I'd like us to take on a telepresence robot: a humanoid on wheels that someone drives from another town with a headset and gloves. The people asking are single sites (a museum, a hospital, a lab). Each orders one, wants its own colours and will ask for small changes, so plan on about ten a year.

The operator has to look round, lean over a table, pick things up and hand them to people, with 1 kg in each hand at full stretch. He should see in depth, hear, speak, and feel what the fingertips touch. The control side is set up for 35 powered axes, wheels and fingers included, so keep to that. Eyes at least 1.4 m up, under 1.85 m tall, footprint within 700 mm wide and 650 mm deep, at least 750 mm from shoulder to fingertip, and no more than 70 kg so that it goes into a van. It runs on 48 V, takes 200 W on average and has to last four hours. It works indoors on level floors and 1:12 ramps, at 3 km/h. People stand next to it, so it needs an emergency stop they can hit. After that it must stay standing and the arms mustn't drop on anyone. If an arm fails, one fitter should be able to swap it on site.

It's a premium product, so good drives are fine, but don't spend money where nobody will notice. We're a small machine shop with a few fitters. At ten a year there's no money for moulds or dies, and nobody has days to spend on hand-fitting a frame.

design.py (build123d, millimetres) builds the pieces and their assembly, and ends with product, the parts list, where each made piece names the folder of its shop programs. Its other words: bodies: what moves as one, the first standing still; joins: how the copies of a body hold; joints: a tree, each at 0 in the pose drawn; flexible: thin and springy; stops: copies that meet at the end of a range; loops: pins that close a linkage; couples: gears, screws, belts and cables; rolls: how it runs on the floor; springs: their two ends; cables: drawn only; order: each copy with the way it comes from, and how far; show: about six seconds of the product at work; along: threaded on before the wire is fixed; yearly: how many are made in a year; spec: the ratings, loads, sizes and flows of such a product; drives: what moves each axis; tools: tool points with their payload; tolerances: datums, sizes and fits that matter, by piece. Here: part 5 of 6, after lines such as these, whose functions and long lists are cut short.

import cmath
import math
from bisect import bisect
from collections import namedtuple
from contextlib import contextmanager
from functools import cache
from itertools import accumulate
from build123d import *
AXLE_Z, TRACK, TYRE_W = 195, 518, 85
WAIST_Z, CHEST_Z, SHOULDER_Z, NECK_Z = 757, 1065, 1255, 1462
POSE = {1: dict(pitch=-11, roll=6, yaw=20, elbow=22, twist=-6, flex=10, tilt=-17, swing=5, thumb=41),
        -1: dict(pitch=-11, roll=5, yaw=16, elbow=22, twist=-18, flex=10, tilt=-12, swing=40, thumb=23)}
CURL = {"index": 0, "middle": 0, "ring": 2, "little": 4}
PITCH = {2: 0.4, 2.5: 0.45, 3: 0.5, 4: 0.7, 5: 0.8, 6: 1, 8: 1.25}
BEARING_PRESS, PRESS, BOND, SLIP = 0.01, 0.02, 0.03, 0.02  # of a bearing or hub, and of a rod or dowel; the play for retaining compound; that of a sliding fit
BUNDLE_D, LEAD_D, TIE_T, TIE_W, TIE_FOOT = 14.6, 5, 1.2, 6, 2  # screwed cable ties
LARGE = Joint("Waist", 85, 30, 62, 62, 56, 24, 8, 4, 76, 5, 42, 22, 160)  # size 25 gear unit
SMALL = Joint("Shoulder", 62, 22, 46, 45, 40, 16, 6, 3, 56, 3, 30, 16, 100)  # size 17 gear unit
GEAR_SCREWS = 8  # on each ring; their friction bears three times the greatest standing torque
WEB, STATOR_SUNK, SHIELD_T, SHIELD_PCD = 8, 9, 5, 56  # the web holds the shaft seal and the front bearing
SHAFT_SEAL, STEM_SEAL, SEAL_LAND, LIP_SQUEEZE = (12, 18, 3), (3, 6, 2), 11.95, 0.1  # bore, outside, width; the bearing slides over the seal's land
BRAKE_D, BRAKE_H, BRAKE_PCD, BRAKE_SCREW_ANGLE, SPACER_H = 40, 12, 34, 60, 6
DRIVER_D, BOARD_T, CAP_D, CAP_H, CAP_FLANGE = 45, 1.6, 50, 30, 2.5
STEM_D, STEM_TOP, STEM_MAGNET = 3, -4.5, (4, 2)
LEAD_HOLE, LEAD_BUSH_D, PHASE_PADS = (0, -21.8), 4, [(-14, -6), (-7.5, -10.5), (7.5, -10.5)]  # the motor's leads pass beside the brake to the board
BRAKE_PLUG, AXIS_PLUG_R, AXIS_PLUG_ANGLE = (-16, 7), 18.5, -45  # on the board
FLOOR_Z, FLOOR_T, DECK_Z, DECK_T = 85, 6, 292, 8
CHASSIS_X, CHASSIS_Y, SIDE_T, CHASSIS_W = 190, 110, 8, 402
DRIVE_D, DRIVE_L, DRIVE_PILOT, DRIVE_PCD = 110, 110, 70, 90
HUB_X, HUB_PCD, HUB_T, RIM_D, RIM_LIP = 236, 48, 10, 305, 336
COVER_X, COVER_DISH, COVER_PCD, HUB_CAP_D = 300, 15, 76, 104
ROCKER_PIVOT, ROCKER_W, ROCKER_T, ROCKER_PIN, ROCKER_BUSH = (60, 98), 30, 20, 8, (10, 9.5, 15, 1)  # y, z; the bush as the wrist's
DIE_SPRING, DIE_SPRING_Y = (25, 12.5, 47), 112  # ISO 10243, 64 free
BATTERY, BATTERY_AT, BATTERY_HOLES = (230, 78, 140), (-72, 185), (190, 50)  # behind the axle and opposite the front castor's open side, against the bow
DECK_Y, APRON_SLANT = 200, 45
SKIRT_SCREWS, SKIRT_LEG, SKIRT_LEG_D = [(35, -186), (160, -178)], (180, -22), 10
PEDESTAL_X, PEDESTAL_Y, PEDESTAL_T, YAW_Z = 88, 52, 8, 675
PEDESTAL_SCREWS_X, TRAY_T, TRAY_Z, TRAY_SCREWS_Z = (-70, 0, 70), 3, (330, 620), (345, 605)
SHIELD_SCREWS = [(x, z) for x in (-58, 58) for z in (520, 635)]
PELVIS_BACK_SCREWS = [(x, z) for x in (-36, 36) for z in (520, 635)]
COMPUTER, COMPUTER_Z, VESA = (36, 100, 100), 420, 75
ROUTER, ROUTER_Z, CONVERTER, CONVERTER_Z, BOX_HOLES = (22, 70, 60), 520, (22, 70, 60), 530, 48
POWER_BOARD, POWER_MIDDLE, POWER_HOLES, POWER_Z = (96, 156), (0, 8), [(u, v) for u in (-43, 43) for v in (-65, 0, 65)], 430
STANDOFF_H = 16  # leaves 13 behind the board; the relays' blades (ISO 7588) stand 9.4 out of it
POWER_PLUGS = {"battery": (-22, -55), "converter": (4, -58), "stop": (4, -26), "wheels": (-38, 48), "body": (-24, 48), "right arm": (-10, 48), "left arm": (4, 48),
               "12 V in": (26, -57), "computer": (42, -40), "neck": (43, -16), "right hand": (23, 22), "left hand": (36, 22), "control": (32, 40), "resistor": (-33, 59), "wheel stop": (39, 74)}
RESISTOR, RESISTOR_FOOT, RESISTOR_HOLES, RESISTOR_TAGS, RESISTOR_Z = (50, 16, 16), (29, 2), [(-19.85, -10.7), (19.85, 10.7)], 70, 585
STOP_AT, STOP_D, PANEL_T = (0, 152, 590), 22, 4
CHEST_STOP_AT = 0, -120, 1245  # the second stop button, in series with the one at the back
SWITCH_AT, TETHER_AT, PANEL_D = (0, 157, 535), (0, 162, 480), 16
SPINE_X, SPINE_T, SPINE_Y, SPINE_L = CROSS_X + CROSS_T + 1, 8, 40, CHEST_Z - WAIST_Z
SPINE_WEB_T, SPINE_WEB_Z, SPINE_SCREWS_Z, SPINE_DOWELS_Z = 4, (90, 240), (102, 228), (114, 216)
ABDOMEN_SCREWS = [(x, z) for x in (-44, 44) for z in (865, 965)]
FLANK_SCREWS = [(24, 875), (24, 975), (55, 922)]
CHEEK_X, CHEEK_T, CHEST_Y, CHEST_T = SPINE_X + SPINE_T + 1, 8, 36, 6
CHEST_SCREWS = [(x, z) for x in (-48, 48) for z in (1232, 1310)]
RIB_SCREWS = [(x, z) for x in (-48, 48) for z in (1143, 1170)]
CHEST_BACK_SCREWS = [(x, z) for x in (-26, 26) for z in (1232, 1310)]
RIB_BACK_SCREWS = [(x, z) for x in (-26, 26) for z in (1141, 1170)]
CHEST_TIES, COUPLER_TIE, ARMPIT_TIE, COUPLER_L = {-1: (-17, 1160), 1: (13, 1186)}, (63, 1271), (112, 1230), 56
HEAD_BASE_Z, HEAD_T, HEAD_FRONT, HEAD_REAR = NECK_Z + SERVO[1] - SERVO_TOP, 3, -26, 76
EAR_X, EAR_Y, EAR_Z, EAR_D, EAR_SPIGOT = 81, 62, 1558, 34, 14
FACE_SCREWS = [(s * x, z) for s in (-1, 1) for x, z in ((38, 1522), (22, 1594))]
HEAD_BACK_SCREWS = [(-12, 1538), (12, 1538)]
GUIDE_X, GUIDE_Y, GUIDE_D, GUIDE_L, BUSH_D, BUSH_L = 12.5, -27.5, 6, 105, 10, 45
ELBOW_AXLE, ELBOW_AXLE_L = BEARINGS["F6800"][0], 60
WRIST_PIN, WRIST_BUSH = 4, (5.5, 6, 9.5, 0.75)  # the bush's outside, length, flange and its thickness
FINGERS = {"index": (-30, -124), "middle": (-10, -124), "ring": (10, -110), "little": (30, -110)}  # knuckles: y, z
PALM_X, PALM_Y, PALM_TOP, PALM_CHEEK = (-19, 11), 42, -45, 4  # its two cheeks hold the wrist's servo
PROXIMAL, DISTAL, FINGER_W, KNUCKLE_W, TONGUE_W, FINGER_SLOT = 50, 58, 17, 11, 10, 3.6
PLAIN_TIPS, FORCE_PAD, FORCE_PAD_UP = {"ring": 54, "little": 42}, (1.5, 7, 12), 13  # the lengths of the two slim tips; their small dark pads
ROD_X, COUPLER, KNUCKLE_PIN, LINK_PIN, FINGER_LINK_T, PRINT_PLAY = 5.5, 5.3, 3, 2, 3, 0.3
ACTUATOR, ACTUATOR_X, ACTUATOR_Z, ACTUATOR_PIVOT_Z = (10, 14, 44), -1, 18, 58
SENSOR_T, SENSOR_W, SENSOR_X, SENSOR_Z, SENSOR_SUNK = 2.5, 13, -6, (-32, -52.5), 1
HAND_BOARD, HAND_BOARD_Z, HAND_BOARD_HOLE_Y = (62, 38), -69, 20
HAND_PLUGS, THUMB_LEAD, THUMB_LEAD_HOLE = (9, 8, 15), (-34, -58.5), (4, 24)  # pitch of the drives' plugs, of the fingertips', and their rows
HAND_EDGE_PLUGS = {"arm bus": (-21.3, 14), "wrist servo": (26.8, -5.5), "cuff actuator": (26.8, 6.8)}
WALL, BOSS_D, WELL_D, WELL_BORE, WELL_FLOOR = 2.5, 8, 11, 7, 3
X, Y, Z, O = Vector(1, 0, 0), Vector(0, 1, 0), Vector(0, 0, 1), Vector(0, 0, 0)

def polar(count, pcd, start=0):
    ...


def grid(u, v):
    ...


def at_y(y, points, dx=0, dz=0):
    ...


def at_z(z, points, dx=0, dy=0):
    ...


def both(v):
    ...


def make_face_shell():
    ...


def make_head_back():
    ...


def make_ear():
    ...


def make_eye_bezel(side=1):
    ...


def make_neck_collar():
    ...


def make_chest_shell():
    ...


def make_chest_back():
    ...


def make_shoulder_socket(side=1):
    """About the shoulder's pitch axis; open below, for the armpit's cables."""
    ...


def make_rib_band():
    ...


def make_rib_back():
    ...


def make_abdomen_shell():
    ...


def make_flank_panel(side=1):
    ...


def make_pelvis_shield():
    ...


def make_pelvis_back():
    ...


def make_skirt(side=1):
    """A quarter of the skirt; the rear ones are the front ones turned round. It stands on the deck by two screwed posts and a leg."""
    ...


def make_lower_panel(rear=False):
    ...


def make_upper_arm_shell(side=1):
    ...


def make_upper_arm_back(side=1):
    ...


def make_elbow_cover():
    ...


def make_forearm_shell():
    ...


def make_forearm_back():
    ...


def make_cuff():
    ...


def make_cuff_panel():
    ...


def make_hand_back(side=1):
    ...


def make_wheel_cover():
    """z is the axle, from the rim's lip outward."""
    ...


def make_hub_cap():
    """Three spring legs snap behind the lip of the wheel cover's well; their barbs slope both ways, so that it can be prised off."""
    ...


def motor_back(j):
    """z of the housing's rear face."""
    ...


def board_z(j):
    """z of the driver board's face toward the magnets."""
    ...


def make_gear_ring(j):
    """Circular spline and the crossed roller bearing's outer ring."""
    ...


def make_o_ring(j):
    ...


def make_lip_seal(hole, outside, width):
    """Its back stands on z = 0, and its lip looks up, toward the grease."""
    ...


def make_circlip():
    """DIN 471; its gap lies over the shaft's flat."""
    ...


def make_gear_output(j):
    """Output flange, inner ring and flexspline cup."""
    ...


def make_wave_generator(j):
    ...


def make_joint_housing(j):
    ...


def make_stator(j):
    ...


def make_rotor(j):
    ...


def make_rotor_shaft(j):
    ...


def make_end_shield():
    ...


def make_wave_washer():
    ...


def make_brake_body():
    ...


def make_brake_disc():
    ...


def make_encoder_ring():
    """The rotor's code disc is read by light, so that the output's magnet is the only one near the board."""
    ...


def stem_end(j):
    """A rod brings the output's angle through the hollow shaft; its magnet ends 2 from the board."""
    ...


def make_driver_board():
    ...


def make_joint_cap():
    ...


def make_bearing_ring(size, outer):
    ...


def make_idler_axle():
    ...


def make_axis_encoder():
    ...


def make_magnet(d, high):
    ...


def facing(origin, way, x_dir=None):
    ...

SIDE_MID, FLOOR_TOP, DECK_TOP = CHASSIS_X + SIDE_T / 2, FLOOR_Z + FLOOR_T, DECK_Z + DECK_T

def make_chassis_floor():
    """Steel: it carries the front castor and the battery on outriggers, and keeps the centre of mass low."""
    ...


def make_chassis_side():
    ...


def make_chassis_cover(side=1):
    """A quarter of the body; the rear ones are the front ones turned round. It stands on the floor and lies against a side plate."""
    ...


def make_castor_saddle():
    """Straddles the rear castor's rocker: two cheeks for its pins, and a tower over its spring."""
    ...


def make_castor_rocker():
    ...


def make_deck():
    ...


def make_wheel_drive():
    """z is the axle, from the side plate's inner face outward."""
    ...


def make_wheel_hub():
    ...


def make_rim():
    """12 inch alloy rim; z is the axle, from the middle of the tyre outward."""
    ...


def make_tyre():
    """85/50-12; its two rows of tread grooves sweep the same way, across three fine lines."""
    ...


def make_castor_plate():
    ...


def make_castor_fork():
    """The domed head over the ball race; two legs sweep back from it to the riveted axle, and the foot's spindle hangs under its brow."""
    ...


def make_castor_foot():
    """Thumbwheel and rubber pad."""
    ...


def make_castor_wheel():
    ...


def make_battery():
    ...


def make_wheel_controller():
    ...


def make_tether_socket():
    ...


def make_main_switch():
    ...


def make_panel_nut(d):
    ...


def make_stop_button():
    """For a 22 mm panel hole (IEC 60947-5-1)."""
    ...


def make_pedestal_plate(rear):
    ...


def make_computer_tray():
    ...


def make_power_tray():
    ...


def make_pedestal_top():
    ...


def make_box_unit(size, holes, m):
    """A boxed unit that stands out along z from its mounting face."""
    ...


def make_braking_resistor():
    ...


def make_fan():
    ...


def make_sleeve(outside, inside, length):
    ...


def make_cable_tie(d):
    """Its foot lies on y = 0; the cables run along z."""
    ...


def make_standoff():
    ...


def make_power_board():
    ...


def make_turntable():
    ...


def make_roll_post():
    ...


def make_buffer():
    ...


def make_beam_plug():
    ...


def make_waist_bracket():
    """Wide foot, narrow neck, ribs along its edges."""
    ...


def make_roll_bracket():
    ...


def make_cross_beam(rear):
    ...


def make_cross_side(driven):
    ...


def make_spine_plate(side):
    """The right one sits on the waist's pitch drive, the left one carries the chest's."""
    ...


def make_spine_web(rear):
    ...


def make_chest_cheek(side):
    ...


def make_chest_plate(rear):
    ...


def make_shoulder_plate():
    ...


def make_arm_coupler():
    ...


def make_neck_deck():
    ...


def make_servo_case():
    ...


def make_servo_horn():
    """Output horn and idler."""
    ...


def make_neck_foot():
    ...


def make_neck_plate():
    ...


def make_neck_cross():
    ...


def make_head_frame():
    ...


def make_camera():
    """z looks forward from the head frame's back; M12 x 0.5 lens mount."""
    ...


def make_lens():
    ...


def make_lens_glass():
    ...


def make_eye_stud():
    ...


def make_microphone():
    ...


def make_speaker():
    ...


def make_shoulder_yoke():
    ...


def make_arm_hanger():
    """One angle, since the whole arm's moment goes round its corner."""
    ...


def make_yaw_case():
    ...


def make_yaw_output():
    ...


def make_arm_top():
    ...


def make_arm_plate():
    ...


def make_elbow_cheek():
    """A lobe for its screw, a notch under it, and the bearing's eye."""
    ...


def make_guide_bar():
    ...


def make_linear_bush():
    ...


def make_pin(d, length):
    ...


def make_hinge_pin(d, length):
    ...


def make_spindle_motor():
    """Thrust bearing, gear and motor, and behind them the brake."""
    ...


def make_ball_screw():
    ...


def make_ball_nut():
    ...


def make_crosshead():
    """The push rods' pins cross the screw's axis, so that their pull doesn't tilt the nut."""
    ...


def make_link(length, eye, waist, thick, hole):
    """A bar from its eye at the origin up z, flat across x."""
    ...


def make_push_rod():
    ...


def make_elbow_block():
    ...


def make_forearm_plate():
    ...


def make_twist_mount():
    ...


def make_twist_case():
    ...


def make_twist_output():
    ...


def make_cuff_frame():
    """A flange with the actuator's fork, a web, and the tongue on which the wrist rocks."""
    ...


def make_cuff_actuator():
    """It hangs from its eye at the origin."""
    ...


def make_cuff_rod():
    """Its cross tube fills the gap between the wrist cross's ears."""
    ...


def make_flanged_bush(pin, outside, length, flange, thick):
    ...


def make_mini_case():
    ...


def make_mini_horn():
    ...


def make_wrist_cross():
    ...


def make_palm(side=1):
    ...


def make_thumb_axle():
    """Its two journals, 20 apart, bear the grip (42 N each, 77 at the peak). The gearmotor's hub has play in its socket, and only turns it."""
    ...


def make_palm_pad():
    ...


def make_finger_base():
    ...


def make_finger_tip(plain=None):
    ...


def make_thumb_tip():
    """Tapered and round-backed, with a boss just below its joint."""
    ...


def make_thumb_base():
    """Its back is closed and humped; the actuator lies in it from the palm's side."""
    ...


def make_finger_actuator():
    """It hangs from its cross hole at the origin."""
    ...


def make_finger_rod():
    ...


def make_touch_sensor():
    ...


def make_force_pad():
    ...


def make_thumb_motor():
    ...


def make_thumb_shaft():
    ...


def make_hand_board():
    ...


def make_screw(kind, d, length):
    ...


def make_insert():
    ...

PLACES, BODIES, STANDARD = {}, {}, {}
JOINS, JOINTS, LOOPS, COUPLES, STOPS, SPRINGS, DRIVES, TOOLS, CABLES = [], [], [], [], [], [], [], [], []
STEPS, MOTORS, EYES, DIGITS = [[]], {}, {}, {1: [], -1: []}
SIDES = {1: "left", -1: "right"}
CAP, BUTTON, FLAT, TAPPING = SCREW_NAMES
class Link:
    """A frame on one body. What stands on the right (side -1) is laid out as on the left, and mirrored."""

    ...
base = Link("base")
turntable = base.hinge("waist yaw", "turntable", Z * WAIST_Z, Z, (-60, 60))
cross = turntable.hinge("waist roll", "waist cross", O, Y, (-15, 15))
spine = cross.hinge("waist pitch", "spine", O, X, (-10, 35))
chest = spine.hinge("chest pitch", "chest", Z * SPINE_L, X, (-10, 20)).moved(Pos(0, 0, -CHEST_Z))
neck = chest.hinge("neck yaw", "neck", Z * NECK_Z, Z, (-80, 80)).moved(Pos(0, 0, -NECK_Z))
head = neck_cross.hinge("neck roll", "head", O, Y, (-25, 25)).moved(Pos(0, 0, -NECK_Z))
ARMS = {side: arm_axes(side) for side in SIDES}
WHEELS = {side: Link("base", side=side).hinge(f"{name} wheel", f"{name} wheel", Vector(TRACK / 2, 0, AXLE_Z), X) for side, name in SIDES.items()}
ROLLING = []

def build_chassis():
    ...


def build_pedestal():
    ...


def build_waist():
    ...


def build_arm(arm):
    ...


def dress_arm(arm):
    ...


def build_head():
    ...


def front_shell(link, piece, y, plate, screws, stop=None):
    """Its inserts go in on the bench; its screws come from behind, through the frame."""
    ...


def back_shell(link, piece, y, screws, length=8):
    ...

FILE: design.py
def dress_body():
    for end, turn in (("front", 0), ("rear", 180)):
        half = base.moved(Rot(0, 0, turn))
        for side, name in SIDES.items():
            feet = [(side * x, y) for x, y in SKIRT_SCREWS]
            with half.group(f"{end} {name} skirt", -Y):
                half.inserts(half.put(f"{name.title()} skirt"), at_z(DECK_TOP, feet), -Z)
        half.put("Rear lower panel" if turn else "Lower panel", Rot(0, 0, -APRON_SLANT), -Y)
        half.screws(CAP, 3, 18, at_z(DECK_Z - 4, [(s * x, y) for s in SIDES for x, y in SKIRT_SCREWS]), -Z)
    front_shell(base, "Pelvis shield", -PEDESTAL_Y - PEDESTAL_T, PEDESTAL_T, SHIELD_SCREWS)
    with base.group("pelvis back", Y):
        base.put("Pelvis back")
        for piece, nut, at in (("Stop button", "Button nut", STOP_AT), ("Main switch", "Panel nut", SWITCH_AT), ("Tether socket", "Panel nut", TETHER_AT)):
            base.put(piece, facing(at, Y), Y)
            base.put(nut, facing(Vector(at) - Y * PANEL_T, -Y), -Y)
    base.screws(CAP, 3, 8, at_y(PEDESTAL_Y + PEDESTAL_T + WELL_FLOOR, PELVIS_BACK_SCREWS), Y)
    belly = spine.moved(Pos(0, 0, -WAIST_Z))
    front_shell(belly, "Abdomen shell", -SPINE_Y - SPINE_WEB_T, SPINE_WEB_T, ABDOMEN_SCREWS)
    for side, name in SIDES.items():
        back_shell(Link(belly.body, belly.at, side), f"{name.title()} flank panel", SPINE_Y + SPINE_WEB_T, FLANK_SCREWS, 6)
    front_shell(chest, "Rib band", -CHEST_Y - CHEST_T, CHEST_T, RIB_SCREWS)
    front_shell(chest, "Chest shell", -CHEST_Y - CHEST_T, CHEST_T, CHEST_SCREWS, CHEST_STOP_AT)
    back_shell(chest, "Rib back", CHEST_Y + CHEST_T, RIB_BACK_SCREWS)
    back_shell(chest, "Chest back", CHEST_Y + CHEST_T, CHEST_BACK_SCREWS)
    front_shell(head, "Face shell", HEAD_FRONT, HEAD_T, FACE_SCREWS)
    with head.group("head back", Y):
        back = head.put("Head back")
        for side, name in SIDES.items():
            half = Link("head", side=side).moved(facing((EAR_X, EAR_Y, EAR_Z), X))
            with half.group(f"{name} ear"):
                half.put("Microphone", Pos(0, 0, 6), -Z, glue=half.put("Ear", glue=back))
    head.screws(CAP, 3, 6, at_y(HEAD_REAR + WELL_FLOOR, HEAD_BACK_SCREWS), Y)


def fit_wheel(link):
    wheel = link.moved(facing(O, X))
    _, tyre = wheel.step([wheel.copy("Rim", even="y"), wheel.copy("Tyre", even="y")])
    face, lip = HUB_X + HUB_T - TRACK / 2, COVER_X - TRACK / 2
    wheel.screws(CAP, 8, 20, at_z(face, polar(4, HUB_PCD, 45)), Z)
    cover = wheel.put("Wheel cover", Pos(0, 0, lip), even="y")
    wheel.screws(CAP, 4, 10, at_z(face + 3, polar(3, COVER_PCD)), Z)
    wheel.put("Hub cap", Pos(0, 0, lip - COVER_DISH), even="y", snap=cover)
    ROLLING.append([link.body, tyre])


build_chassis()
build_pedestal()
build_waist()
THUMBS = {side: build_arm(arm) for side, arm in ARMS.items()}
build_head()
for each in ARMS.values():
    dress_arm(each)
dress_body()
for each in WHEELS.values():
    fit_wheel(each)


RED_LEAD, BLACK_LEAD, WHITE_LEAD, GREY_LEAD = "red rubber", "black rubber", "white rubber", "grey rubber"
SENSOR_LEADS = BLACK_LEAD, BLACK_LEAD  # supply pair and data pair


def cable(d, finish, *runs):
    """Each run is a link and the points on it that the cable passes; an axis in place of a point is a plug and the way it looks, or a tie and the way through it."""
    spots = [(link, spot) for link, *on_link in runs for spot in on_link]
    points = [Vector(link.point(spot.position if isinstance(spot, Axis) else spot)) for link, spot in spots]
    chords = [(b - a).normalized() for a, b in zip(points, points[1:])]
    ways = [chords[0], *((a + b).normalized() for a, b in zip(chords, chords[1:])), chords[-1]]
    for k, (link, spot) in enumerate(spots):
        if isinstance(spot, Axis):
            ways[k] = Vector(link.way(spot.direction)) * (-1 if k == len(spots) - 1 else 1)
    CABLES.append({"d": d, "finish": finish, "through": [[link.body, [round(v, 2) for v in p], [round(v, 3) for v in w]] for (link, _), p, w in zip(spots, points, ways)]})


def lane(runs, *shift):
    """A place in a bundle."""
    return [(link.moved(Pos(*shift)), *spots) for link, *spots in runs]


def twin(d, across, *runs, finishes=(RED_LEAD, BLACK_LEAD)):
    for finish, shift in zip(finishes, both(d / 2)):
        cable(d, finish, *lane(runs, across * shift))


def tied(plate, way=Z):
    return Axis(EYES[plate], way)

def power_plug(name, way=X):
    u, v = POWER_PLUGS[name]
    return base, Axis((STANDOFF_H + BOARD_T - PEDESTAL_X - TRAY_T + 6, u, POWER_Z + v), way)


def bus_plug(joint, side, beside=0):
    """Out of one of a driver board's two plugs."""
    j, case = MOTORS[joint]
    return case, Axis((beside, side * (DRIVER_D / 2 - 3), board_z(j) - BOARD_T - 3), Y * side)


def axis_plug(joint):
    """Out of the socket at a driver board's rim."""
    (j, case), out = MOTORS[joint], X.rotate(Axis.Z, 180 - AXIS_PLUG_ANGLE)
    return case, Axis(out * (AXIS_PLUG_R + 3) + Z * (board_z(j) - BOARD_T - 1.5), out)


def hand_plug(back, name, way, high):
    """The mouth of a plug at the hand board's edge."""
    u, v = HAND_EDGE_PLUGS[name]
    return back, Axis(Vector(PALM_X[1] + BOARD_T + high / 2, u, HAND_BOARD_Z + v) + way * 3, way)


def wire_base():
    cable(9, BLACK_LEAD, (base, Axis((-40, 162, 231), Z), (-40, 150, 260), (-40, 118, 272), (-42, 30, 264), (-48, -14, 288), (-66, -22, 342)), power_plug("battery", -Z))
    cable(5, BLACK_LEAD, (base, (0, 146, 480), (0, 128, 478), (8, 104, 444), (14, 122, 320), (14, 156, 256), (14, 158, 231)))
    cable(3, BLACK_LEAD, (base, (5, 146, 481), (7, 126, 480), (24, 98, 440), (28, 100, 300), (6, 100, 220), (-24, 104, 150), (-24, 106, 121)))
    twin(1.5, X, (base, (0, 127, 535), (0, 112, 532), (-12, 98, 490), (-16, 122, 320), (-16, 156, 256), (-16, 158, 231)))
    cable(6, BLACK_LEAD, power_plug("wheels"), (base, (-42, -37, 470), (-22, -32, 420), (-12, -24, 300), (-28, 36, 200), (-44, 88, 146), (-44, 92, 121)))
    cable(3, GREY_LEAD, (base, (70, -25, 370), (66, -25, 350), (45, -22, 295), (4, 50, 196), (-22, 84, 142), (-22, 86, 121)))
    cable(6, BLACK_LEAD, (base, (-22, 66, 121), (-16, 60, 146), (16, 26, 182), (52, 3, 194), (80, 0, 195)))
    cable(6, BLACK_LEAD, (base, (-70, 68, 121), (-66, 62, 146), (-46, 34, 176), (-54, 6, 193), (-80, 0, 195)))
    cable(4, BLACK_LEAD, power_plug("converter"), (base, (-48, 3, 359), (-63, 1, 342), (-91, 0, 349), (-106, 0, 372), (-102, 0, 480), (-102, 0, 500)))
    cable(5, BLACK_LEAD, power_plug("12 V in"), (base, (-44, 24, 356), (-61, 19, 336), (-91, 16, 349), (-108, 16, 376), (-102, 16, 480), (-102, 16, 500)))
    cable(4, BLACK_LEAD, power_plug("computer"), (base, (0, 38, 398), (52, 32, 400)))
    cable(4, GREY_LEAD, power_plug("control"), (base, (0, 32, 458), (52, 32, 450)))
    cable(4, GREY_LEAD, (base, (66, 0, 370), (79, -1, 354), (94, -2, 353), (109, -1, 371), (102, 0, 470), (102, 0, 490)))
    twin(1.5, Y, (base, (76, 12, 470), (74, 14, 520), (80, 12, 565)))
    cable(4, BLACK_LEAD, (base, (0, 110, 590), (0, 85, 588), (-8, 50, 575), (-16, 12, 520), (-34, 4, 426)), power_plug("stop"))
    # From the stop button at the back to the one on the chest, up the middle of the supplies
    cable(3, BLACK_LEAD, (base, (-5, 110, 590), (-6, 86, 588), (-22, 50, 566), (-42, 0, 536)), *lane([(base, *SUPPLIES[0][2:]), *SUPPLIES[1:]], 0, -0.7),
          (chest, (-30, -27, 1225), (-26, -38, 1262), (-8, -60, 1254), Axis((0, -78, 1245), Y)))
    cable(3, GREY_LEAD, power_plug("wheel stop"), (base, (-30, 44, 490), (-8, 20, 420), (6, 4, 300), (-12, 46, 200), (-33, 76, 144), (-33, 78, 121)))
    for s in (-1, 1):
        tag = Vector(RESISTOR[2] / 2 - PEDESTAL_X, s * RESISTOR_TAGS / 2, RESISTOR_Z)
        cable(2, WHITE_LEAD, *lane([power_plug("resistor")], Y * 2 * s), (base, (-58, 4 * s - 31, 502), (-76, 26 * s, 550), Axis(tag, -Z)))


def wire_waist():
    cable(4, RED_LEAD, power_plug("body"), (base, (-41, -26, 490), (-14, -52, 559), (-2, -42, 579)), bus_plug("waist yaw", -1, -2.5))
    cable(3, GREY_LEAD, (base, (60, -30, 470), (56, -30, 495), (22, -37, 556), (4, -34, 577)), bus_plug("waist yaw", -1, 2.5))
    cable(4, BLACK_LEAD, bus_plug("waist yaw", 1), (base, (-4, 50, 590), (-58, 76, 612), (-62, 92, 650), (0, 129, 640), (42, 98, 659)), (turntable, (10, 92, -68), (-50, 96, -56), (-62, 135, -20), (-42, 154, -2)), bus_plug("waist roll", 1))
    cable(4, BLACK_LEAD, bus_plug("waist roll", -1, 2.5), (turntable, (44, 150, 6), (62, 110, 30)), (cross, (50, 52, 48), (40, 14, 48)), bus_plug("waist pitch", -1, -2.5))
    cable(4, RED_LEAD, bus_plug("waist pitch", 1), (cross, (38, -14, -37), (32, -38, -25), (28, -38, 20)), (spine, (10, -20, 100), (-15, 0, 220), (-30, 0, 262)), bus_plug("chest pitch", -1))
    cable(3, BLACK_LEAD, (turntable, (-11, -70, 0), (-27, -72, -6), (-54, -70, -24), (-74, -48, -54), (-75, 60, -57), (-34, 112, -54), (14, 132, -52), (31, 150, -33)), axis_plug("waist roll"))
    cable(3, BLACK_LEAD, (spine, (75, -11, 0), (76, -26, 6), (72, -40, 36), (52, -38, 50)), (cross, (40, -30, 34)), axis_plug("waist pitch"))
    cable(3, BLACK_LEAD, (chest, (-84, 11, 1065), (-89, 22, 1078), (-85, 20, 1110), (-75, 2, 1128), (-50, -6, 1116)), (spine, (-44, -26, 316), (-40, -34, 286)), axis_plug("chest pitch"))


# Two bundles rise through the body: the supplies on its right, where they loop out at the waist, and the signals on its left
SUPPLIES = [(base, (-46, -6, 512), tied("Pedestal front"), (-64, -34, 622), (-104, -24, 655)), (turntable, (-108, -62, -52), (-128, -52, -8)), (spine, (-92, -62, 28), (-42, -42, 66), (-36, -20, 130), tied("Front spine web"), (-48, -32, 254), (-48, -52, 302)),
            (chest, (-46, -26, 1116), tied("Front chest plate"))]
SIGNALS = [(base, (58, 32, 520), tied("Pedestal rear"), (66, 34, 620), (110, 42, 646), (100, 84, 662)), (turntable, (62, 112, -52), (60, 98, 2)), (spine, (48, 62, 48), (34, 30, 76), (16, 16, 130), tied("Rear spine web"), (-8, 33, 252), (-8, 66, 304)),
           (chest, (-6, 26, 1122), tied("Rear chest plate"))]
NECK_WAY = [(chest, (24, 12, 1300), (26, 12, 1338), (36, 20, 1368), (22, 34, 1398)), (neck, (42, 42, 1452)), (head, (44, 42, 1485))]


def wire_head():
    cable(3, RED_LEAD, power_plug("neck"), (base, (-45, 38, 428)), *lane(SUPPLIES, -1, -5), (chest, (-30, 0, 1240), (-48, 18, 1330), (-43, 19, 1350), (-26, 16, 1356), (-14.3, 16, 1356)))
    cable(3, BLACK_LEAD, (chest, (-14.3, 28, 1366), (-24, 27, 1375), (-26, 24, 1394)), (neck, (-9, 8, 1408), (-6, 4, 1418), (-6, 4, 1426.7)))
    cable(3, BLACK_LEAD, (neck, (6, 6, 1426.7), (9, 15, 1410), (23, 32, 1407)), (head, (18, 50, 1431), (4, 48, 1450.7)))
    for side, (x, y) in zip(SIDES, ((2, 1), (-2, 1))):
        half = Link("head", side=side)
        cable(3.5, BLACK_LEAD, (base, (62 + 3 * x, 28, 470)), *lane(SIGNALS + NECK_WAY, x, y), (half, (24, 28, 1538), (31, 4, 1556), (33, -11, 1558)))
        twin(1, Z, (half, (82, 62, 1558), (68, 62, 1558), (50, 40, 1562), (42, 2, 1563), (42, -11, 1563)))
    cable(3, BLACK_LEAD, (base, (62, 22, 470)), *lane(SIGNALS + NECK_WAY, 0, -2.5), (head, (24, 22, 1516), (4, -6, 1522), (0, -20, 1522), (0, -26, 1522)))


def wire_arm(arm):
    name, side, trunk, yoke, hanger, upper, fore, cuff = arm.name, arm.chest.side, arm.chest, arm.yoke, arm.hanger, arm.upper, arm.fore, arm.cuff
    pitch, roll, back = f"{name} shoulder pitch", f"{name} shoulder roll", arm.hand.seated(Location(), "y")
    cable(4, BLACK_LEAD, power_plug(f"{name} arm"), *lane(SUPPLIES, 4 * side, -2), (trunk, (-15, -3, 1207), (52, 18, 1205)), bus_plug(pitch, -1, -2.5))
    cable(3, GREY_LEAD, (base, (62 + 6 * side, 36, 470)), *lane(SIGNALS, 3.5 * side, 4.5), (trunk, (16, 20, 1208), (52, 8, 1216)), bus_plug(pitch, -1, 2.5))
    over = trunk, (64, 5, 1305), (87, 10, 1344), (120, 10, 1316), (152, 12, 1297), (177, 12, 1289)  # the arch over the shoulder is the slack for its pitch; the bus pair runs in front of it
    cable(4, BLACK_LEAD, bus_plug(pitch, 1), over, (yoke, (-27, 20, 42), (-12, 25, 57), (10, 36, 55), (8, 49, 39)), bus_plug(roll, 1))
    twin(1.5, Y, bus_plug(pitch, 1, -4 * side), *lane([over], -Y * 4), (yoke, (-27, 15, 38), (-14, 28, 44), (-5, 46, 37)), bus_plug(roll, 1, -4 * side))
    cable(4, BLACK_LEAD, bus_plug(roll, -1), (yoke, (-6, 52, -33)), (hanger, (-34, 46, -44), (-45, 40, -62), (-37, 30, -75), (-21, 17, -72)))
    cable(4, BLACK_LEAD, (hanger, (-27, 0, -66), (-33, -3, -76), (-41, 2, -104)), (upper, (-30, 35, 163), (-10, 30, 146), (-2, 3.8, 136)))
    cable(3, BLACK_LEAD, (upper, (35, -11, 0), (34, -26, 15), (36, -22, 45), (28, -19, 88), (35, 2, 108), (26, 2, 123), (11, -1, 128)))
    twin(2.5, (X + Y).normalized(), (upper, (-11, -1, 128), (-31, 2, 122), (-37, -2, 109), (-28, -23, 65), (-16, -50, 26)), (fore, (6, -36, -10), (5, -24, -42), (-1, -12, -58), (-2, -11, -64)))
    into, out = (Axis(EYES["coupler"] + way * COUPLER_L / 2, way) for way in (Z, -Z))
    cable(5, BLACK_LEAD, power_plug(f"{name} hand"), (base, (-42, 24 + 6 * side, 470)), *lane(SUPPLIES, 2.6 * side, 3.5), (trunk, (-14, -3, 1218), (-2, -12, 1293), (27, -22, 1320), into))
    # Between its ties in the chest and on the arm hanger the hand's cable hangs in a free loop of 270; the way round the shoulder takes 200 at most
    armpit = (trunk, out, (68, -31, 1222), tied("armpit", X), (133, -22, 1208), (136, -8, 1180), (157, 2, 1150)), (yoke, (-54, 10, -130), (-54, 40, -117)), (hanger, (-58, 48, -85), (-47, 28, -56), tied("Arm hanger", -Y))
    down = (hanger, (-34, -17, -58), (-37, -23, -84), (-39, -12, -116), (-38, 14, -138)), (upper, (-27.5, 24.5, 101), (-33, 14, 69), tied("Elbow cheek", -Z)), (fore, (-41, -1, -25), (-24, -24, -87), (-30, -19, -124))
    wrist = (cuff, (-53, 37, 97), (-57, 37, 35), (-36, 14, 8)), (back, (-4, -21, 19), (13, -19, -12), (16, -20, -36))
    cable(LEAD_D, BLACK_LEAD, *armpit, *down, (fore, tied("Forearm plate", -Z), (-34, -5, -179)), *wrist, hand_plug(back, "arm bus", Z, LEAD_D))
    cable(3, BLACK_LEAD, (fore, Axis(EYES["Forearm plate"] - Z * TIE_W / 2, -Z), (-36, -7, -179)), *lane(wrist[:1], -4, 2, -2), (back, (-4, -25, 17), (11, -20, -14), (15, -16, -36)),
          *lane([hand_plug(back, "arm bus", Z, 3)], Y * 4))  # the bus pair leaves the sleeve at the last tie
    twin(1.4, X, hand_plug(back, "wrist servo", Y, 3), (back, (16, 37, -70), (19, 29, -61), (19.5, 17, -48), (18, 8, -32), (13.7, 5, -24)))
    twin(1.4, X, hand_plug(back, "cuff actuator", Y, 3), (back, (14.5, 35.5, -56), (13, 28, -40), (7, 22, -20), (-2, 24, -6), (-4, 29, 12)),
         (cuff.seated(Location(), "y"), (2, 21, 14), (3, 21, 42), (6, 22, 62), (13, 19, 69), (16, 9, 66)))


def wire_hand(arm):
    """The thumb's leads cross over its axle, so that they keep their length as it swings."""
    hand, (slant, thumb) = arm.hand, THUMBS[arm.hand.side]
    face = PALM_X[1] + BOARD_T
    drive_plug = lambda k: (hand, Axis((face, (k - 2.5) * HAND_PLUGS[0] + 1.5 * hand.side, HAND_BOARD_Z - HAND_PLUGS[2]), X))  # on its first two pins
    tip_plug = lambda k: (hand, Axis((face, (k - 2 + hand.side) * HAND_PLUGS[1], HAND_BOARD_Z + HAND_PLUGS[2]), X))
    twin(1, Y, (hand, (-4, *THUMB_LEAD), (PALM_X[1], *THUMB_LEAD), (18, -33, -60), (19, -25, -78)), drive_plug(0))
    twin(1.4, Z, (slant, Axis(*at_y(ACTUATOR[1] / 2, [THUMB_LEAD_HOLE]), Y), (4.5, 16, 25), (14, 19, 44), (24, 7, 69)), (hand, (-8, -32, -11), (4, -30, -17), (12.5, -25.5, -26.5), (17.5, -16, -56), (20, -14, -77)), drive_plug(1), finishes=(RED_LEAD, WHITE_LEAD))
    twin(0.8, Y, (thumb, (-7.8, 4, -32), (-8.2, 10, -24), (-3.5, 15.5, -12)), (slant, (3.5, 19.5, 10), (21, 15, 42), (27, 3, 70)), (hand, (-9, -28, -9), (6, -26, -14), (17.5, -17, -27), (20, -16, -46)), tip_plug(0), finishes=SENSOR_LEADS)
    for k, ((which, (y, _)), (palm, finger, tip)) in enumerate(zip(FINGERS.items(), DIGITS[hand.side])):
        twin(1, Y, (hand, Axis((ACTUATOR_X + ACTUATOR[0], y, -90.5), X), (face + 4.5, (y + (k - 0.5) * HAND_PLUGS[0] + 1.5 * hand.side) / 2, -89 + k / 2)), drive_plug(k + 2))
        pad = Vector(-7.1, 2, FORCE_PAD_UP + FORCE_PAD[2] / 2 - PLAIN_TIPS[which]) if which in PLAIN_TIPS else Vector(-7.8, 3, SENSOR_Z[0])
        twin(0.8, Y, (tip, pad, (-7.5, 8, pad.Z + 7), (-2, 9.6, -8)), (finger, (0, 9.6, -44), (6, 9.6, -16)), (palm, (17.5, 3, 3.5), (15.5, -3.5, 14), (22.5, 7, 24), (22, -6, 46)), tip_plug(k + 1), finishes=SENSOR_LEADS)


def wire_joint(j, case):
    """The three phases and the brake's pair."""
    board, (x, y) = case.moved(Pos(0, 0, board_z(j)) * Rot(0, 180, 0)), LEAD_HOLE
    for finish, (u, v), pad in zip((RED_LEAD, WHITE_LEAD, BLACK_LEAD), polar(3, 1.3, 150), PHASE_PADS):
        cable(1.1, finish, (board, *((x + u, y + v, z) for z in (board_z(j) - motor_back(j) - 3, -BRAKE_H - SPACER_H, -SPACER_H - 3)), (0.4 * pad[0], -18.5, -1.8), (*pad, -0.6)))
    twin(1, X, (board.moved(Pos(*BRAKE_PLUG)), Axis((1, 7.5, -SPACER_H), Z), Axis((0, 3, -1.5), Y)))


for each in MOTORS.values():
    wire_joint(*each)
wire_base()
wire_waist()
wire_head()
for each in ARMS.values():
    wire_arm(each)
    wire_hand(each)


def placed(piece, shape):
    return [place * shape for place in PLACES[piece]]


if __name__ == "__main__":
    assembly = Compound(children=[
        *placed("Chassis floor", make_chassis_floor()),  # Chassis floor
        *placed("Chassis side", make_chassis_side()),  # Chassis side
        *placed("Wheel drive", make_wheel_drive()),  # Wheel drive
        *placed("Wheel hub", make_wheel_hub()),  # Wheel hub
        *placed("Castor plate", make_castor_plate()),  # Castor plate
        *placed("Castor fork", make_castor_fork()),  # Castor fork
        *placed("Castor foot", make_castor_foot()),  # Castor foot
        *placed("Castor wheel", make_castor_wheel()),  # Castor wheel
        *placed("Castor saddle", make_castor_saddle()),  # Castor saddle
        *placed("Castor rocker", make_castor_rocker()),  # Castor rocker
        *placed("Rocker bush", make_flanged_bush(ROCKER_PIN, *ROCKER_BUSH)),  # Rocker bush
        *placed("Die spring", make_sleeve(*DIE_SPRING)),  # Die spring
        *placed("Battery", make_battery()),  # Battery
        *placed("Wheel controller", make_wheel_controller()),  # Wheel controller
        *placed("Left chassis cover", make_chassis_cover(1)),  # Left chassis cover
        *placed("Right chassis cover", make_chassis_cover(-1)),  # Right chassis cover
        *placed("Deck", make_deck()),  # Deck
        *placed("Pedestal front", make_pedestal_plate(False)),  # Pedestal front
        *placed("Harness tie", make_cable_tie(BUNDLE_D)),  # Harness tie
        *placed("Pedestal rear", make_pedestal_plate(True)),  # Pedestal rear
        *placed("Computer tray", make_computer_tray()),  # Computer tray
        *placed("Computer", make_box_unit(COMPUTER, tuple(grid(VESA, VESA)), 4)),  # Computer
        *placed("Router", make_box_unit(ROUTER, tuple(polar(2, BOX_HOLES, 90)), 3)),  # Router
        *placed("Fan", make_fan()),  # Fan
        *placed("Power tray", make_power_tray()),  # Power tray
        *placed("Standoff", make_standoff()),  # Standoff
        *placed("Power board", make_power_board()),  # Power board
        *placed("Converter", make_box_unit(CONVERTER, tuple(polar(2, BOX_HOLES, 90)), 3)),  # Converter
        *placed("Braking resistor", make_braking_resistor()),  # Braking resistor
        *placed("Pedestal top", make_pedestal_top()),  # Pedestal top
        *placed("Waist housing", make_joint_housing(LARGE)),  # Waist housing
        *placed("Shaft seal", make_lip_seal(*SHAFT_SEAL)),  # Shaft seal
        *placed("Bearing 6801 outer ring", make_bearing_ring("6801", True)),  # Bearing 6801 outer ring
        *placed("Bearing 6801 inner ring", make_bearing_ring("6801", False)),  # Bearing 6801 inner ring
        *placed("Waist stator", make_stator(LARGE)),  # Waist stator
        *placed("Waist rotor shaft", make_rotor_shaft(LARGE)),  # Waist rotor shaft
        *placed("Stem seal", make_lip_seal(*STEM_SEAL)),  # Stem seal
        *placed("Waist rotor", make_rotor(LARGE)),  # Waist rotor
        *placed("End shield", make_end_shield()),  # End shield
        *placed("Wave washer", make_wave_washer()),  # Wave washer
        *placed("Lead bush", make_sleeve(LEAD_BUSH_D, 2.6, SHIELD_T + 2)),  # Lead bush
        *placed("Brake body", make_brake_body()),  # Brake body
        *placed("Brake disc", make_brake_disc()),  # Brake disc
        *placed("Encoder ring", make_encoder_ring()),  # Encoder ring
        *placed("Waist gear ring", make_gear_ring(LARGE)),  # Waist gear ring
        *placed("Waist gear output", make_gear_output(LARGE)),  # Waist gear output
        *placed("Waist wave generator", make_wave_generator(LARGE)),  # Waist wave generator
        *placed("Circlip", make_circlip()),  # Circlip
        *placed("Waist O-ring", make_o_ring(LARGE)),  # Waist O-ring
        *placed("Waist magnet stem", make_pin(STEM_D, STEM_TOP - stem_end(LARGE))),  # Waist magnet stem
        *placed("Stem magnet", make_magnet(*STEM_MAGNET)),  # Stem magnet
        *placed("Board spacer", make_sleeve(5, 2.7, SPACER_H)),  # Board spacer
        *placed("Driver board", make_driver_board()),  # Driver board
        *placed("Joint cap", make_joint_cap()),  # Joint cap
        *placed("Turntable", make_turntable()),  # Turntable
        *placed("Roll bracket", make_roll_bracket()),  # Roll bracket
        *placed("Rear cross beam", make_cross_beam(True)),  # Rear cross beam
        *placed("Waist bracket", make_waist_bracket()),  # Waist bracket
        *placed("Cross drive side", make_cross_side(True)),  # Cross drive side
        *placed("Cross idler side", make_cross_side(False)),  # Cross idler side
        *placed("Front cross beam", make_cross_beam(False)),  # Front cross beam
        *placed("Roll post", make_roll_post()),  # Roll post
        *placed("Buffer", make_buffer()),  # Buffer
        *placed("Beam plug", make_beam_plug()),  # Beam plug
        *placed("Idler axle", make_idler_axle()),  # Idler axle
        *placed("Encoder magnet", make_magnet(6, 2)),  # Encoder magnet
        *placed("Axis encoder", make_axis_encoder()),  # Axis encoder
        *placed("Right spine plate", make_spine_plate(-1)),  # Right spine plate
        *placed("Left spine plate", make_spine_plate(1)),  # Left spine plate
        *placed("Front spine web", make_spine_web(False)),  # Front spine web
        *placed("Rear spine web", make_spine_web(True)),  # Rear spine web
        *placed("Left chest cheek", make_chest_cheek(1)),  # Left chest cheek
        *placed("Right chest cheek", make_chest_cheek(-1)),  # Right chest cheek
        *placed("Front chest plate", make_chest_plate(False)),  # Front chest plate
        *placed("Coupler clip", make_cable_tie(BUNDLE_D)),  # Coupler clip
        *placed("Arm coupler", make_arm_coupler()),  # Arm coupler
        *placed("Rear chest plate", make_chest_plate(True)),  # Rear chest plate
        *placed("Shoulder plate", make_shoulder_plate()),  # Shoulder plate
        *placed("Shoulder housing", make_joint_housing(SMALL)),  # Shoulder housing
        *placed("Shoulder stator", make_stator(SMALL)),  # Shoulder stator
        *placed("Shoulder rotor shaft", make_rotor_shaft(SMALL)),  # Shoulder rotor shaft
        *placed("Shoulder rotor", make_rotor(SMALL)),  # Shoulder rotor
        *placed("Shoulder gear ring", make_gear_ring(SMALL)),  # Shoulder gear ring
        *placed("Shoulder gear output", make_gear_output(SMALL)),  # Shoulder gear output
        *placed("Shoulder wave generator", make_wave_generator(SMALL)),  # Shoulder wave generator
        *placed("Shoulder O-ring", make_o_ring(SMALL)),  # Shoulder O-ring
        *placed("Shoulder magnet stem", make_pin(STEM_D, STEM_TOP - stem_end(SMALL))),  # Shoulder magnet stem
        *placed("Left shoulder socket", make_shoulder_socket(1)),  # Left shoulder socket
        *placed("Shoulder yoke", make_shoulder_yoke()),  # Shoulder yoke
        *placed("Arm hanger", make_arm_hanger()),  # Arm hanger
        *placed("Arm yaw actuator", make_yaw_case()),  # Arm yaw actuator
        *placed("Arm yaw output", make_yaw_output()),  # Arm yaw output
        *placed("Arm top", make_arm_top()),  # Arm top
        *placed("Guide bar", make_guide_bar()),  # Guide bar
        *placed("Linear bush", make_linear_bush()),  # Linear bush
        *placed("Elbow motor", make_spindle_motor()),  # Elbow motor
        *placed("Ball screw", make_ball_screw()),  # Ball screw
        *placed("Ball nut", make_ball_nut()),  # Ball nut
        *placed("Crosshead", make_crosshead()),  # Crosshead
        *placed("Push rod", make_push_rod()),  # Push rod
        *placed("Guide rod", make_pin(GUIDE_D, GUIDE_L)),  # Guide rod
        *placed("Arm plate", make_arm_plate()),  # Arm plate
        *placed("Elbow cheek", make_elbow_cheek()),  # Elbow cheek
        *placed("Bearing F6800 outer ring", make_bearing_ring("F6800", True)),  # Bearing F6800 outer ring
        *placed("Bearing F6800 inner ring", make_bearing_ring("F6800", False)),  # Bearing F6800 inner ring
        *placed("Cable tie", make_cable_tie(LEAD_D)),  # Cable tie
        *placed("Twist mount", make_twist_mount()),  # Twist mount
        *placed("Forearm roll actuator", make_twist_case()),  # Forearm roll actuator
        *placed("Forearm roll output", make_twist_output()),  # Forearm roll output
        *placed("Forearm plate", make_forearm_plate()),  # Forearm plate
        *placed("Elbow block", make_elbow_block()),  # Elbow block
        *placed("Elbow axle", make_pin(ELBOW_AXLE - SLIP, ELBOW_AXLE_L)),  # Elbow axle
        *placed("Cuff frame", make_cuff_frame()),  # Cuff frame
        *placed("Cuff actuator", make_cuff_actuator()),  # Cuff actuator
        *placed("Cuff rod", make_cuff_rod()),  # Cuff rod
        *placed("Wrist bush", make_flanged_bush(WRIST_PIN, *WRIST_BUSH)),  # Wrist bush
        *placed("Wrist cross", make_wrist_cross()),  # Wrist cross
        *placed("Left palm", make_palm(1)),  # Left palm
        *placed("Finger base", make_finger_base()),  # Finger base
        *placed("Finger tip", make_finger_tip()),  # Finger tip
        *placed("Ring finger tip", make_finger_tip("ring")),  # Ring finger tip
        *placed("Little finger tip", make_finger_tip("little")),  # Little finger tip
        *placed("Touch sensor", make_touch_sensor()),  # Touch sensor
        *placed("Force pad", make_force_pad()),  # Force pad
        *placed("Finger link", make_link(math.hypot(PROXIMAL, 2 * COUPLER), 5.2, 3.6, FINGER_LINK_T, LINK_PIN + 0.1)),  # Finger link
        *placed("Hinge pin 2x10", make_hinge_pin(2, 10)),  # Hinge pin 2x10
        *placed("Hinge pin 3x16", make_hinge_pin(3, 16)),  # Hinge pin 3x16
        *placed("Finger actuator", make_finger_actuator()),  # Finger actuator
        *placed("Finger rod", make_finger_rod()),  # Finger rod
        *placed("Hinge pin 3x40", make_hinge_pin(3, 40)),  # Hinge pin 3x40
        *placed("Hinge pin 2x40", make_hinge_pin(2, 40)),  # Hinge pin 2x40
        *placed("Thumb base", make_thumb_base()),  # Thumb base
        *placed("Thumb tip", make_thumb_tip()),  # Thumb tip
        *placed("Hinge pin 3x28", make_hinge_pin(3, 28)),  # Hinge pin 3x28
        *placed("Hinge pin 2x28", make_hinge_pin(2, 28)),  # Hinge pin 2x28
        *placed("Thumb motor", make_thumb_motor()),  # Thumb motor
        *placed("Thumb shaft", make_thumb_shaft()),  # Thumb shaft
        *placed("Thumb axle", make_thumb_axle()),  # Thumb axle
        *placed("Hand board", make_hand_board()),  # Hand board
        *placed("Wrist servo", make_mini_case()),  # Wrist servo
        *placed("Wrist servo horn", make_mini_horn()),  # Wrist servo horn
        *placed("Left hand back", make_hand_back(1)),  # Left hand back
        *placed("Palm pad", make_palm_pad()),  # Palm pad
        *placed("Right shoulder socket", make_shoulder_socket(-1)),  # Right shoulder socket
        *placed("Right palm", make_palm(-1)),  # Right palm
        *placed("Right hand back", make_hand_back(-1)),  # Right hand back
        *placed("Neck deck", make_neck_deck()),  # Neck deck
        *placed("Neck servo", make_servo_case()),  # Neck servo
        *placed("Neck servo horn", make_servo_horn()),  # Neck servo horn
        *placed("Neck foot", make_neck_foot()),  # Neck foot
        *placed("Neck plate", make_neck_plate()),  # Neck plate
        *placed("Head frame", make_head_frame()),  # Head frame
        *placed("Neck cross", make_neck_cross()),  # Neck cross
        *placed("Speaker", make_speaker()),  # Speaker
        *placed("Camera", make_camera()),  # Camera
        *placed("Left eye bezel", make_eye_bezel(1)),  # Left eye bezel
        *placed("Lens", make_lens()),  # Lens
        *placed("Lens glass", make_lens_glass()),  # Lens glass
        *placed("Eye stud", make_eye_stud()),  # Eye stud
        *placed("Right eye bezel", make_eye_bezel(-1)),  # Right eye bezel
        *placed("Neck collar", make_neck_collar()),  # Neck collar
        *placed("Cuff", make_cuff()),  # Cuff
        *placed("Cuff panel", make_cuff_panel()),  # Cuff panel
        *placed("Elbow cover", make_elbow_cover()),  # Elbow cover
        *placed("Forearm back", make_forearm_back()),  # Forearm back
        *placed("Forearm shell", make_forearm_shell()),  # Forearm shell
        *placed("Left upper arm back", make_upper_arm_back(1)),  # Left upper arm back
        *placed("Left upper arm shell", make_upper_arm_shell(1)),  # Left upper arm shell
        *placed("Right upper arm back", make_upper_arm_back(-1)),  # Right upper arm back
        *placed("Right upper arm shell", make_upper_arm_shell(-1)),  # Right upper arm shell
        *placed("Left skirt", make_skirt(1)),  # Left skirt
        *placed("Insert", make_insert()),  # Insert
        *placed("Right skirt", make_skirt(-1)),  # Right skirt
        *placed("Lower panel", make_lower_panel()),  # Lower panel
        *placed("Rear lower panel", make_lower_panel(True)),  # Rear lower panel
        *placed("Pelvis shield", make_pelvis_shield()),  # Pelvis shield
        *placed("Pelvis back", make_pelvis_back()),  # Pelvis back
        *placed("Stop button", make_stop_button()),  # Stop button
        *placed("Button nut", make_panel_nut(STOP_D)),  # Button nut
        *placed("Main switch", make_main_switch()),  # Main switch
        *placed("Panel nut", make_panel_nut(PANEL_D)),  # Panel nut
        *placed("Tether socket", make_tether_socket()),  # Tether socket
        *placed("Abdomen shell", make_abdomen_shell()),  # Abdomen shell
        *placed("Left flank panel", make_flank_panel(1)),  # Left flank panel
        *placed("Right flank panel", make_flank_panel(-1)),  # Right flank panel
        *placed("Rib band", make_rib_band()),  # Rib band
        *placed("Chest shell", make_chest_shell()),  # Chest shell
        *placed("Rib back", make_rib_back()),  # Rib back
        *placed("Chest back", make_chest_back()),  # Chest back
        *placed("Face shell", make_face_shell()),  # Face shell
        *placed("Head back", make_head_back()),  # Head back
        *placed("Ear", make_ear()),  # Ear
        *placed("Microphone", make_microphone()),  # Microphone
        *placed("Rim", make_rim()),  # Rim
        *placed("Tyre", make_tyre()),  # Tyre
        *placed("Wheel cover", make_wheel_cover()),  # Wheel cover
        *placed("Hub cap", make_hub_cap()),  # Hub cap
        *placed("Button screw M2.5x8", make_screw(BUTTON, 2.5, 8)),  # Button screw M2.5x8
        *placed("Button screw M3x5", make_screw(BUTTON, 3, 5)),  # Button screw M3x5
        *placed("Button screw M3x6", make_screw(BUTTON, 3, 6)),  # Button screw M3x6
        *placed("Button screw M4x10", make_screw(BUTTON, 4, 10)),  # Button screw M4x10
        *placed("Button screw M5x8", make_screw(BUTTON, 5, 8)),  # Button screw M5x8
        *placed("Cap screw M2.5x12", make_screw(CAP, 2.5, 12)),  # Cap screw M2.5x12
        *placed("Cap screw M2.5x16", make_screw(CAP, 2.5, 16)),  # Cap screw M2.5x16
        *placed("Cap screw M2.5x25", make_screw(CAP, 2.5, 25)),  # Cap screw M2.5x25
        *placed("Cap screw M2.5x6", make_screw(CAP, 2.5, 6)),  # Cap screw M2.5x6
        *placed("Cap screw M2.5x8", make_screw(CAP, 2.5, 8)),  # Cap screw M2.5x8
        *placed("Cap screw M2x16", make_screw(CAP, 2, 16)),  # Cap screw M2x16
        *placed("Cap screw M2x6", make_screw(CAP, 2, 6)),  # Cap screw M2x6
        *placed("Cap screw M3x10", make_screw(CAP, 3, 10)),  # Cap screw M3x10
        *placed("Cap screw M3x12", make_screw(CAP, 3, 12)),  # Cap screw M3x12
        *placed("Cap screw M3x14", make_screw(CAP, 3, 14)),  # Cap screw M3x14
        *placed("Cap screw M3x18", make_screw(CAP, 3, 18)),  # Cap screw M3x18
        *placed("Cap screw M3x6", make_screw(CAP, 3, 6)),  # Cap screw M3x6
        *placed("Cap screw M3x8", make_screw(CAP, 3, 8)),  # Cap screw M3x8
        *placed("Cap screw M4x10", make_screw(CAP, 4, 10)),  # Cap screw M4x10
        *placed("Cap screw M4x12", make_screw(CAP, 4, 12)),  # Cap screw M4x12
        *placed("Cap screw M4x8", make_screw(CAP, 4, 8)),  # Cap screw M4x8
        *placed("Cap screw M5x16", make_screw(CAP, 5, 16)),  # Cap screw M5x16
        *placed("Cap screw M6x10", make_screw(CAP, 6, 10)),  # Cap screw M6x10
        *placed("Cap screw M8x20", make_screw(CAP, 8, 20)),  # Cap screw M8x20
        *placed("Flat screw M3x12", make_screw(FLAT, 3, 12)),  # Flat screw M3x12
        *placed("Flat screw M3x14", make_screw(FLAT, 3, 14)),  # Flat screw M3x14
        *placed("Flat screw M3x35", make_screw(FLAT, 3, 35)),  # Flat screw M3x35
        *placed("Flat screw M4x45", make_screw(FLAT, 4, 45)),  # Flat screw M4x45
        *placed("Flat screw M5x16", make_screw(FLAT, 5, 16)),  # Flat screw M5x16
        *placed("Pin 3x12", make_pin(3, 12)),  # Pin 3x12
        *placed("Pin 4x10", make_pin(4, 10)),  # Pin 4x10
        *placed("Pin 4x12", make_pin(4, 12)),  # Pin 4x12
        *placed("Pin 4x14", make_pin(4, 14)),  # Pin 4x14
        *placed("Pin 4x22", make_pin(4, 22)),  # Pin 4x22
        *placed("Pin 4x8", make_pin(4, 8)),  # Pin 4x8
        *placed("Pin 5x12", make_pin(5, 12)),  # Pin 5x12

        *placed("Pin 5x16", make_pin(5, 16)),  # Pin 5x16
        *placed("Pin 6x60", make_pin(6, 60)),  # Pin 6x60
        *placed("Pin 8x60", make_pin(8, 60)),  # Pin 8x60
        *placed("Tapping screw 2.2x13", make_screw(TAPPING, 2.2, 13)),  # Tapping screw 2.2x13
        *placed("Tapping screw 2.2x16", make_screw(TAPPING, 2.2, 16)),  # Tapping screw 2.2x16
        *placed("Tapping screw 2.2x6.5", make_screw(TAPPING, 2.2, 6.5)),  # Tapping screw 2.2x6.5
        *placed("Tapping screw 2.9x13", make_screw(TAPPING, 2.9, 13)),  # Tapping screw 2.9x13
        *placed("Tapping screw 2.9x16", make_screw(TAPPING, 2.9, 16)),  # Tapping screw 2.9x16
        *placed("Tapping screw 2.9x9.5", make_screw(TAPPING, 2.9, 9.5)),  # Tapping screw 2.9x9.5
    ])

# ================================================================ the product
WHITE, GREY, ASH, DARK, BLACK = "white paint", "grey paint", "#7b7c80 paint", "dark grey paint", "black plastic"
SLATE, SOOT = "#62676e aluminium", "#2a2b2e aluminium"  # anodised
ALLOY, SHEET, STEEL = "aluminium 6061-T6", "aluminium 5052-H32", "mild steel S235"
LARGE_GEAR = "strain wave gear unit size 25, 160:1, with crossed roller bearing and lip seal"
SMALL_GEAR = "strain wave gear unit size 17, 100:1, with crossed roller bearing and lip seal"
LARGE_MOTOR = "frameless brushless motor 50 x 14, 48 V 180 W, 0.5 N m at 4 A, peak 1.1 N m at 9 A"
SMALL_MOTOR = "frameless brushless motor 50 x 8, 48 V 100 W, 0.3 N m at 2.5 A, peak 0.55 N m at 4.5 A"
BRAKE = "spring-applied brake 40 mm with over-excited release, 0.6 N m, 48 V 5 W"
WHEEL_DRIVE = "geared brushless wheel motor 48 V 350 W, 15:1, with Hall sensors, lip seal, and a spring-applied brake of 9 N m at the wheel with hand release"
WHEEL = "alloy wheel 12 inch with air tyre 85/50-12, at 1 bar"
LENS = "wide-angle lens M12 x 0.5"
CASTOR = "levelling swivel castor, wheel 56 x 28, with screw-down foot, 120 kg"
PACK = "lithium-ion battery pack 48 V 21 Ah 45 A (13S6P) in a metal case, with protection circuit, fuse, thermistor, switch input and a fused, diode-blocked charge port"
SOCKET_UNIT = "panel socket GX16, 4 poles, 7 A, for the 54.6 V 5 A charging tether and its pilot loop"
NECK_SERVO = "bus servo 28.5 x 46.5 x 34, 12 V 18 W, 210:1, with idler and absolute encoder"
WRIST_SERVO = "brushless bus servo 24 x 48 x 26, 12 V 20 W, 1.6 N m, peak 3.8 N m, with horn and idler"
CUFF_UNIT = "linear bus servo actuator with self-locking lead screw and two eyes, 12 V 20 W, 250 N, peak 350 N, stroke 32"
YAW_UNIT = "strain wave servo actuator size 14, 100:1, 48 V 50 W, with encoders, CAN driver and a spring-applied brake that holds 15 N m"
TWIST_UNIT = "planetary servo actuator 36 mm, 120:1, 48 V 25 W, with encoders, CAN driver and a spring-applied brake that holds 4 N m"
SPINDLE = "geared ball screw spindle motor 30 mm, 48 V 60 W, screw 8 x 2 (2.0 kN dynamic, 2.8 kN static), with spring-applied brake, encoder and CAN driver"
ELBOW_BEARING = "flanged ball bearing F6800ZZ, 10 x 19 x 5"
FINGER_UNIT = "micro linear actuator with lead screw and two eyes, 12 V 3 W, 100 N, stroke 12"
THUMB_UNIT = "micro geared motor 12 x 10, 12 V 2 W, 1000:1, with encoder and hexagon hub"


def made(folder, material, finish="aluminium", **more):
    return {"folder": folder, "material": material, "finish": finish, **more}


def sintered(folder, finish, **more):
    return made(folder, "PA12", finish, **more)


def unit(name, grams, finish, material, threads=None):
    return {"bought": name, "grams": grams, "finish": finish, "material": material, **({"threads": threads} if threads else {})}


def thread(mouth, way, d, depth, pitch=None, male=False):
    return {"male": male, "d": d, "pitch": pitch or PITCH[d], "from": list(Vector(mouth)), "to": list(Vector(mouth) + way * depth)}


def hinge_pin(d, length):
    return unit(f"knurled hinge pin {d} x {length}", round(0.0062 * d * d * length, 1), "steel", "stainless steel")


def holes(mouths, way, d, depth):
    return [thread(mouth, way, d, depth) for mouth in mouths]


def reaching(side, **angles):
    """An arm's joints at these angles from hanging straight."""
    names = dict(pitch="shoulder pitch", roll="shoulder roll", yaw="arm yaw", elbow="elbow", twist="forearm roll", flex="wrist pitch", tilt="wrist yaw", swing="thumb swing", thumb="thumb bend")
    return {f"{SIDES[side]} {names[joint]}": angle - POSE[side][joint] for joint, angle in angles.items()}


def gripping(side, bend):
    return {f"{SIDES[side]} {finger}": bend - CURL[finger] for finger in FINGERS}


def acted(*steps):
    pose = {each["joint"]: 0 for each in DRIVES if "wheel" not in each["joint"]}
    return [{"move": (pose := pose | move), "seconds": seconds} for seconds, move in steps]


product = {
    "name": "Wheeled humanoid telepresence robot",
    "yearly": 10,
    "pieces": {
        "Chassis floor": made("chassis_floor", STEEL, ASH),
        "Chassis side": made("chassis_side", ALLOY),
        "Wheel drive": unit(WHEEL_DRIVE, 2300, "grey paint", "aluminium", holes(at_z(0, polar(4, DRIVE_PCD, 45)), -Z, 8, 16)),
        "Wheel hub": unit(WHEEL_DRIVE, 750, "steel", "steel", holes(at_z(HUB_X - CHASSIS_X, polar(4, HUB_PCD, 45)), -Z, 8, 14)),
        "Castor plate": unit(CASTOR, 170, "zinc steel", "steel"),
        "Castor fork": unit(CASTOR, 260, "zinc steel", "steel"),
        "Castor foot": unit(CASTOR, 80, "black rubber", "plastic"),
        "Castor wheel": unit(CASTOR, 55, "black plastic", "plastic"),
        "Castor saddle": made("castor_saddle", ALLOY),
        "Castor rocker": made("castor_rocker", STEEL, "zinc steel"),
        "Rocker bush": unit("flanged plain bush 8 x 10 x 9.5, steel with PTFE liner", 3, "steel", "steel"),
        "Die spring": unit("compression die spring ISO 10243 light, 25 x 12.5, 35.2 N/mm, 64 mm free", 70, "green paint", "spring steel"),
        "Battery": unit(PACK, 5200, "black plastic", "aluminium", holes(at_z(0, grid(*BATTERY_HOLES)), Z, 5, 11)),
        "Wheel controller": unit("two-channel brushless motor controller 48 V 2 x 15 A with brake outputs, stop and inhibit inputs and inertial sensor, CAN with terminator", 380, "aluminium", "aluminium"),
        "Left chassis cover": sintered("left_chassis_cover", ASH),
        "Right chassis cover": sintered("right_chassis_cover", ASH),
        "Deck": made("deck", ALLOY, SOOT),
        "Pedestal front": made("pedestal_front", ALLOY, SOOT),
        "Harness tie": unit("nylon cable tie with M3 screw foot, drawn to 14.6", 1, "black plastic", "plastic"),
        "Pedestal rear": made("pedestal_rear", ALLOY, SOOT),
        "Computer tray": made("computer_tray", SHEET, SOOT),
        "Computer": unit("embedded computer 12 V 30 W with video encoder, three CAN ports and a servo bus port", 520, "black paint", "aluminium", holes(at_z(0, grid(VESA, VESA)), Z, 4, 8)),
        "Router": unit("LTE and Wi-Fi router 12 V 5 W", 130, "black paint", "aluminium", holes(at_z(0, polar(2, BOX_HOLES, 90)), Z, 3, 8)),
        "Fan": unit("fan 40 x 15 with finger guards, 12 V 1.5 W", 20, "black plastic", "plastic"),
        "Power tray": made("power_tray", SHEET, SOOT),
        "Standoff": {"bought": "STANDOFF M3x16"},
        "Power board": made("power_board", "FR4", "black board"),
        "Converter": unit("DC/DC converter 48 V to 12 V 300 W", 230, "aluminium", "aluminium", holes(at_z(0, polar(2, BOX_HOLES, 90)), Z, 3, 8)),
        "Braking resistor": unit("wirewound braking resistor 10 ohm in aluminium housing HS50, for pulses of 1000 J", 32, "#c9a23a aluminium", "aluminium"),
        "Pedestal top": made("pedestal_top", ALLOY),
        "Waist housing": made("waist_housing", ALLOY, SOOT),
        "Shaft seal": unit("rotary shaft lip seal 12 x 18 x 3, NBR", 1, "black rubber", "rubber NBR"),
        "Bearing 6801 outer ring": {"bought": "BEARING 6801"},
        "Bearing 6801 inner ring": {"bought": "BEARING 6801"},
        "Waist stator": unit(LARGE_MOTOR, 88, "copper", "steel"),
        "Waist rotor shaft": made("waist_rotor_shaft", "steel C45", "steel"),
        "Stem seal": unit("rotary shaft lip seal 3 x 6 x 2, NBR", 0.1, "black rubber", "rubber NBR"),
        "Waist rotor": unit(LARGE_MOTOR, 34, "steel", "steel"),
        "End shield": made("end_shield", ALLOY),
        "Wave washer": {**unit("wave spring washer 20.6 x 17.6 x 0.2 for a 21 mm bearing", 0.2, "steel", "spring steel"), "flexible": True},
        "Lead bush": unit("rubber sleeve grommet 4 x 2.6 x 7", 0.1, "black rubber", "rubber"),
        "Brake body": unit(BRAKE, 70, "blackened steel", "steel"),
        "Brake disc": unit(BRAKE, 8, "steel", "steel"),
        "Encoder ring": unit("reflective code disc 25 mm with 8 mm hub, 500 lines", 2, "chrome", "aluminium"),
        "Waist gear ring": unit(LARGE_GEAR, 640, "steel", "steel"),
        "Waist gear output": unit(LARGE_GEAR, 470, "steel", "steel", holes(at_z(LARGE.plate + 1, polar(GEAR_SCREWS, LARGE.bolt_pcd)), -Z, LARGE.bolt, 11)),
        "Waist wave generator": unit(LARGE_GEAR, 90, "steel", "steel"),
        "Circlip": {**unit("circlip DIN 471 10 x 1", 0.3, "blackened steel", "spring steel"), "flexible": True},
        "Waist O-ring": {"bought": "ORING 64x1"},
        "Waist magnet stem": unit("ground stainless rod 3 h6 x 78.5", 4, "steel", "stainless steel"),
        "Stem magnet": unit("diametrally magnetised NdFeB encoder magnet 4 x 2", 0.2, "chrome", "steel"),
        "Board spacer": unit("brass spacer sleeve 5 x 2.7 x 6", 0.7, "brass", "brass"),
        "Driver board": made("driver_board", "FR4", "green board"),
        "Joint cap": sintered("joint_cap", BLACK),
        "Turntable": made("turntable", ALLOY),
        "Roll bracket": made("roll_bracket", ALLOY, SOOT),
        "Rear cross beam": made("rear_cross_beam", ALLOY, SLATE),
        "Waist bracket": made("waist_bracket", ALLOY, SLATE),
        "Cross drive side": made("cross_drive_side", ALLOY, SLATE),
        "Cross idler side": made("cross_idler_side", ALLOY, SLATE),
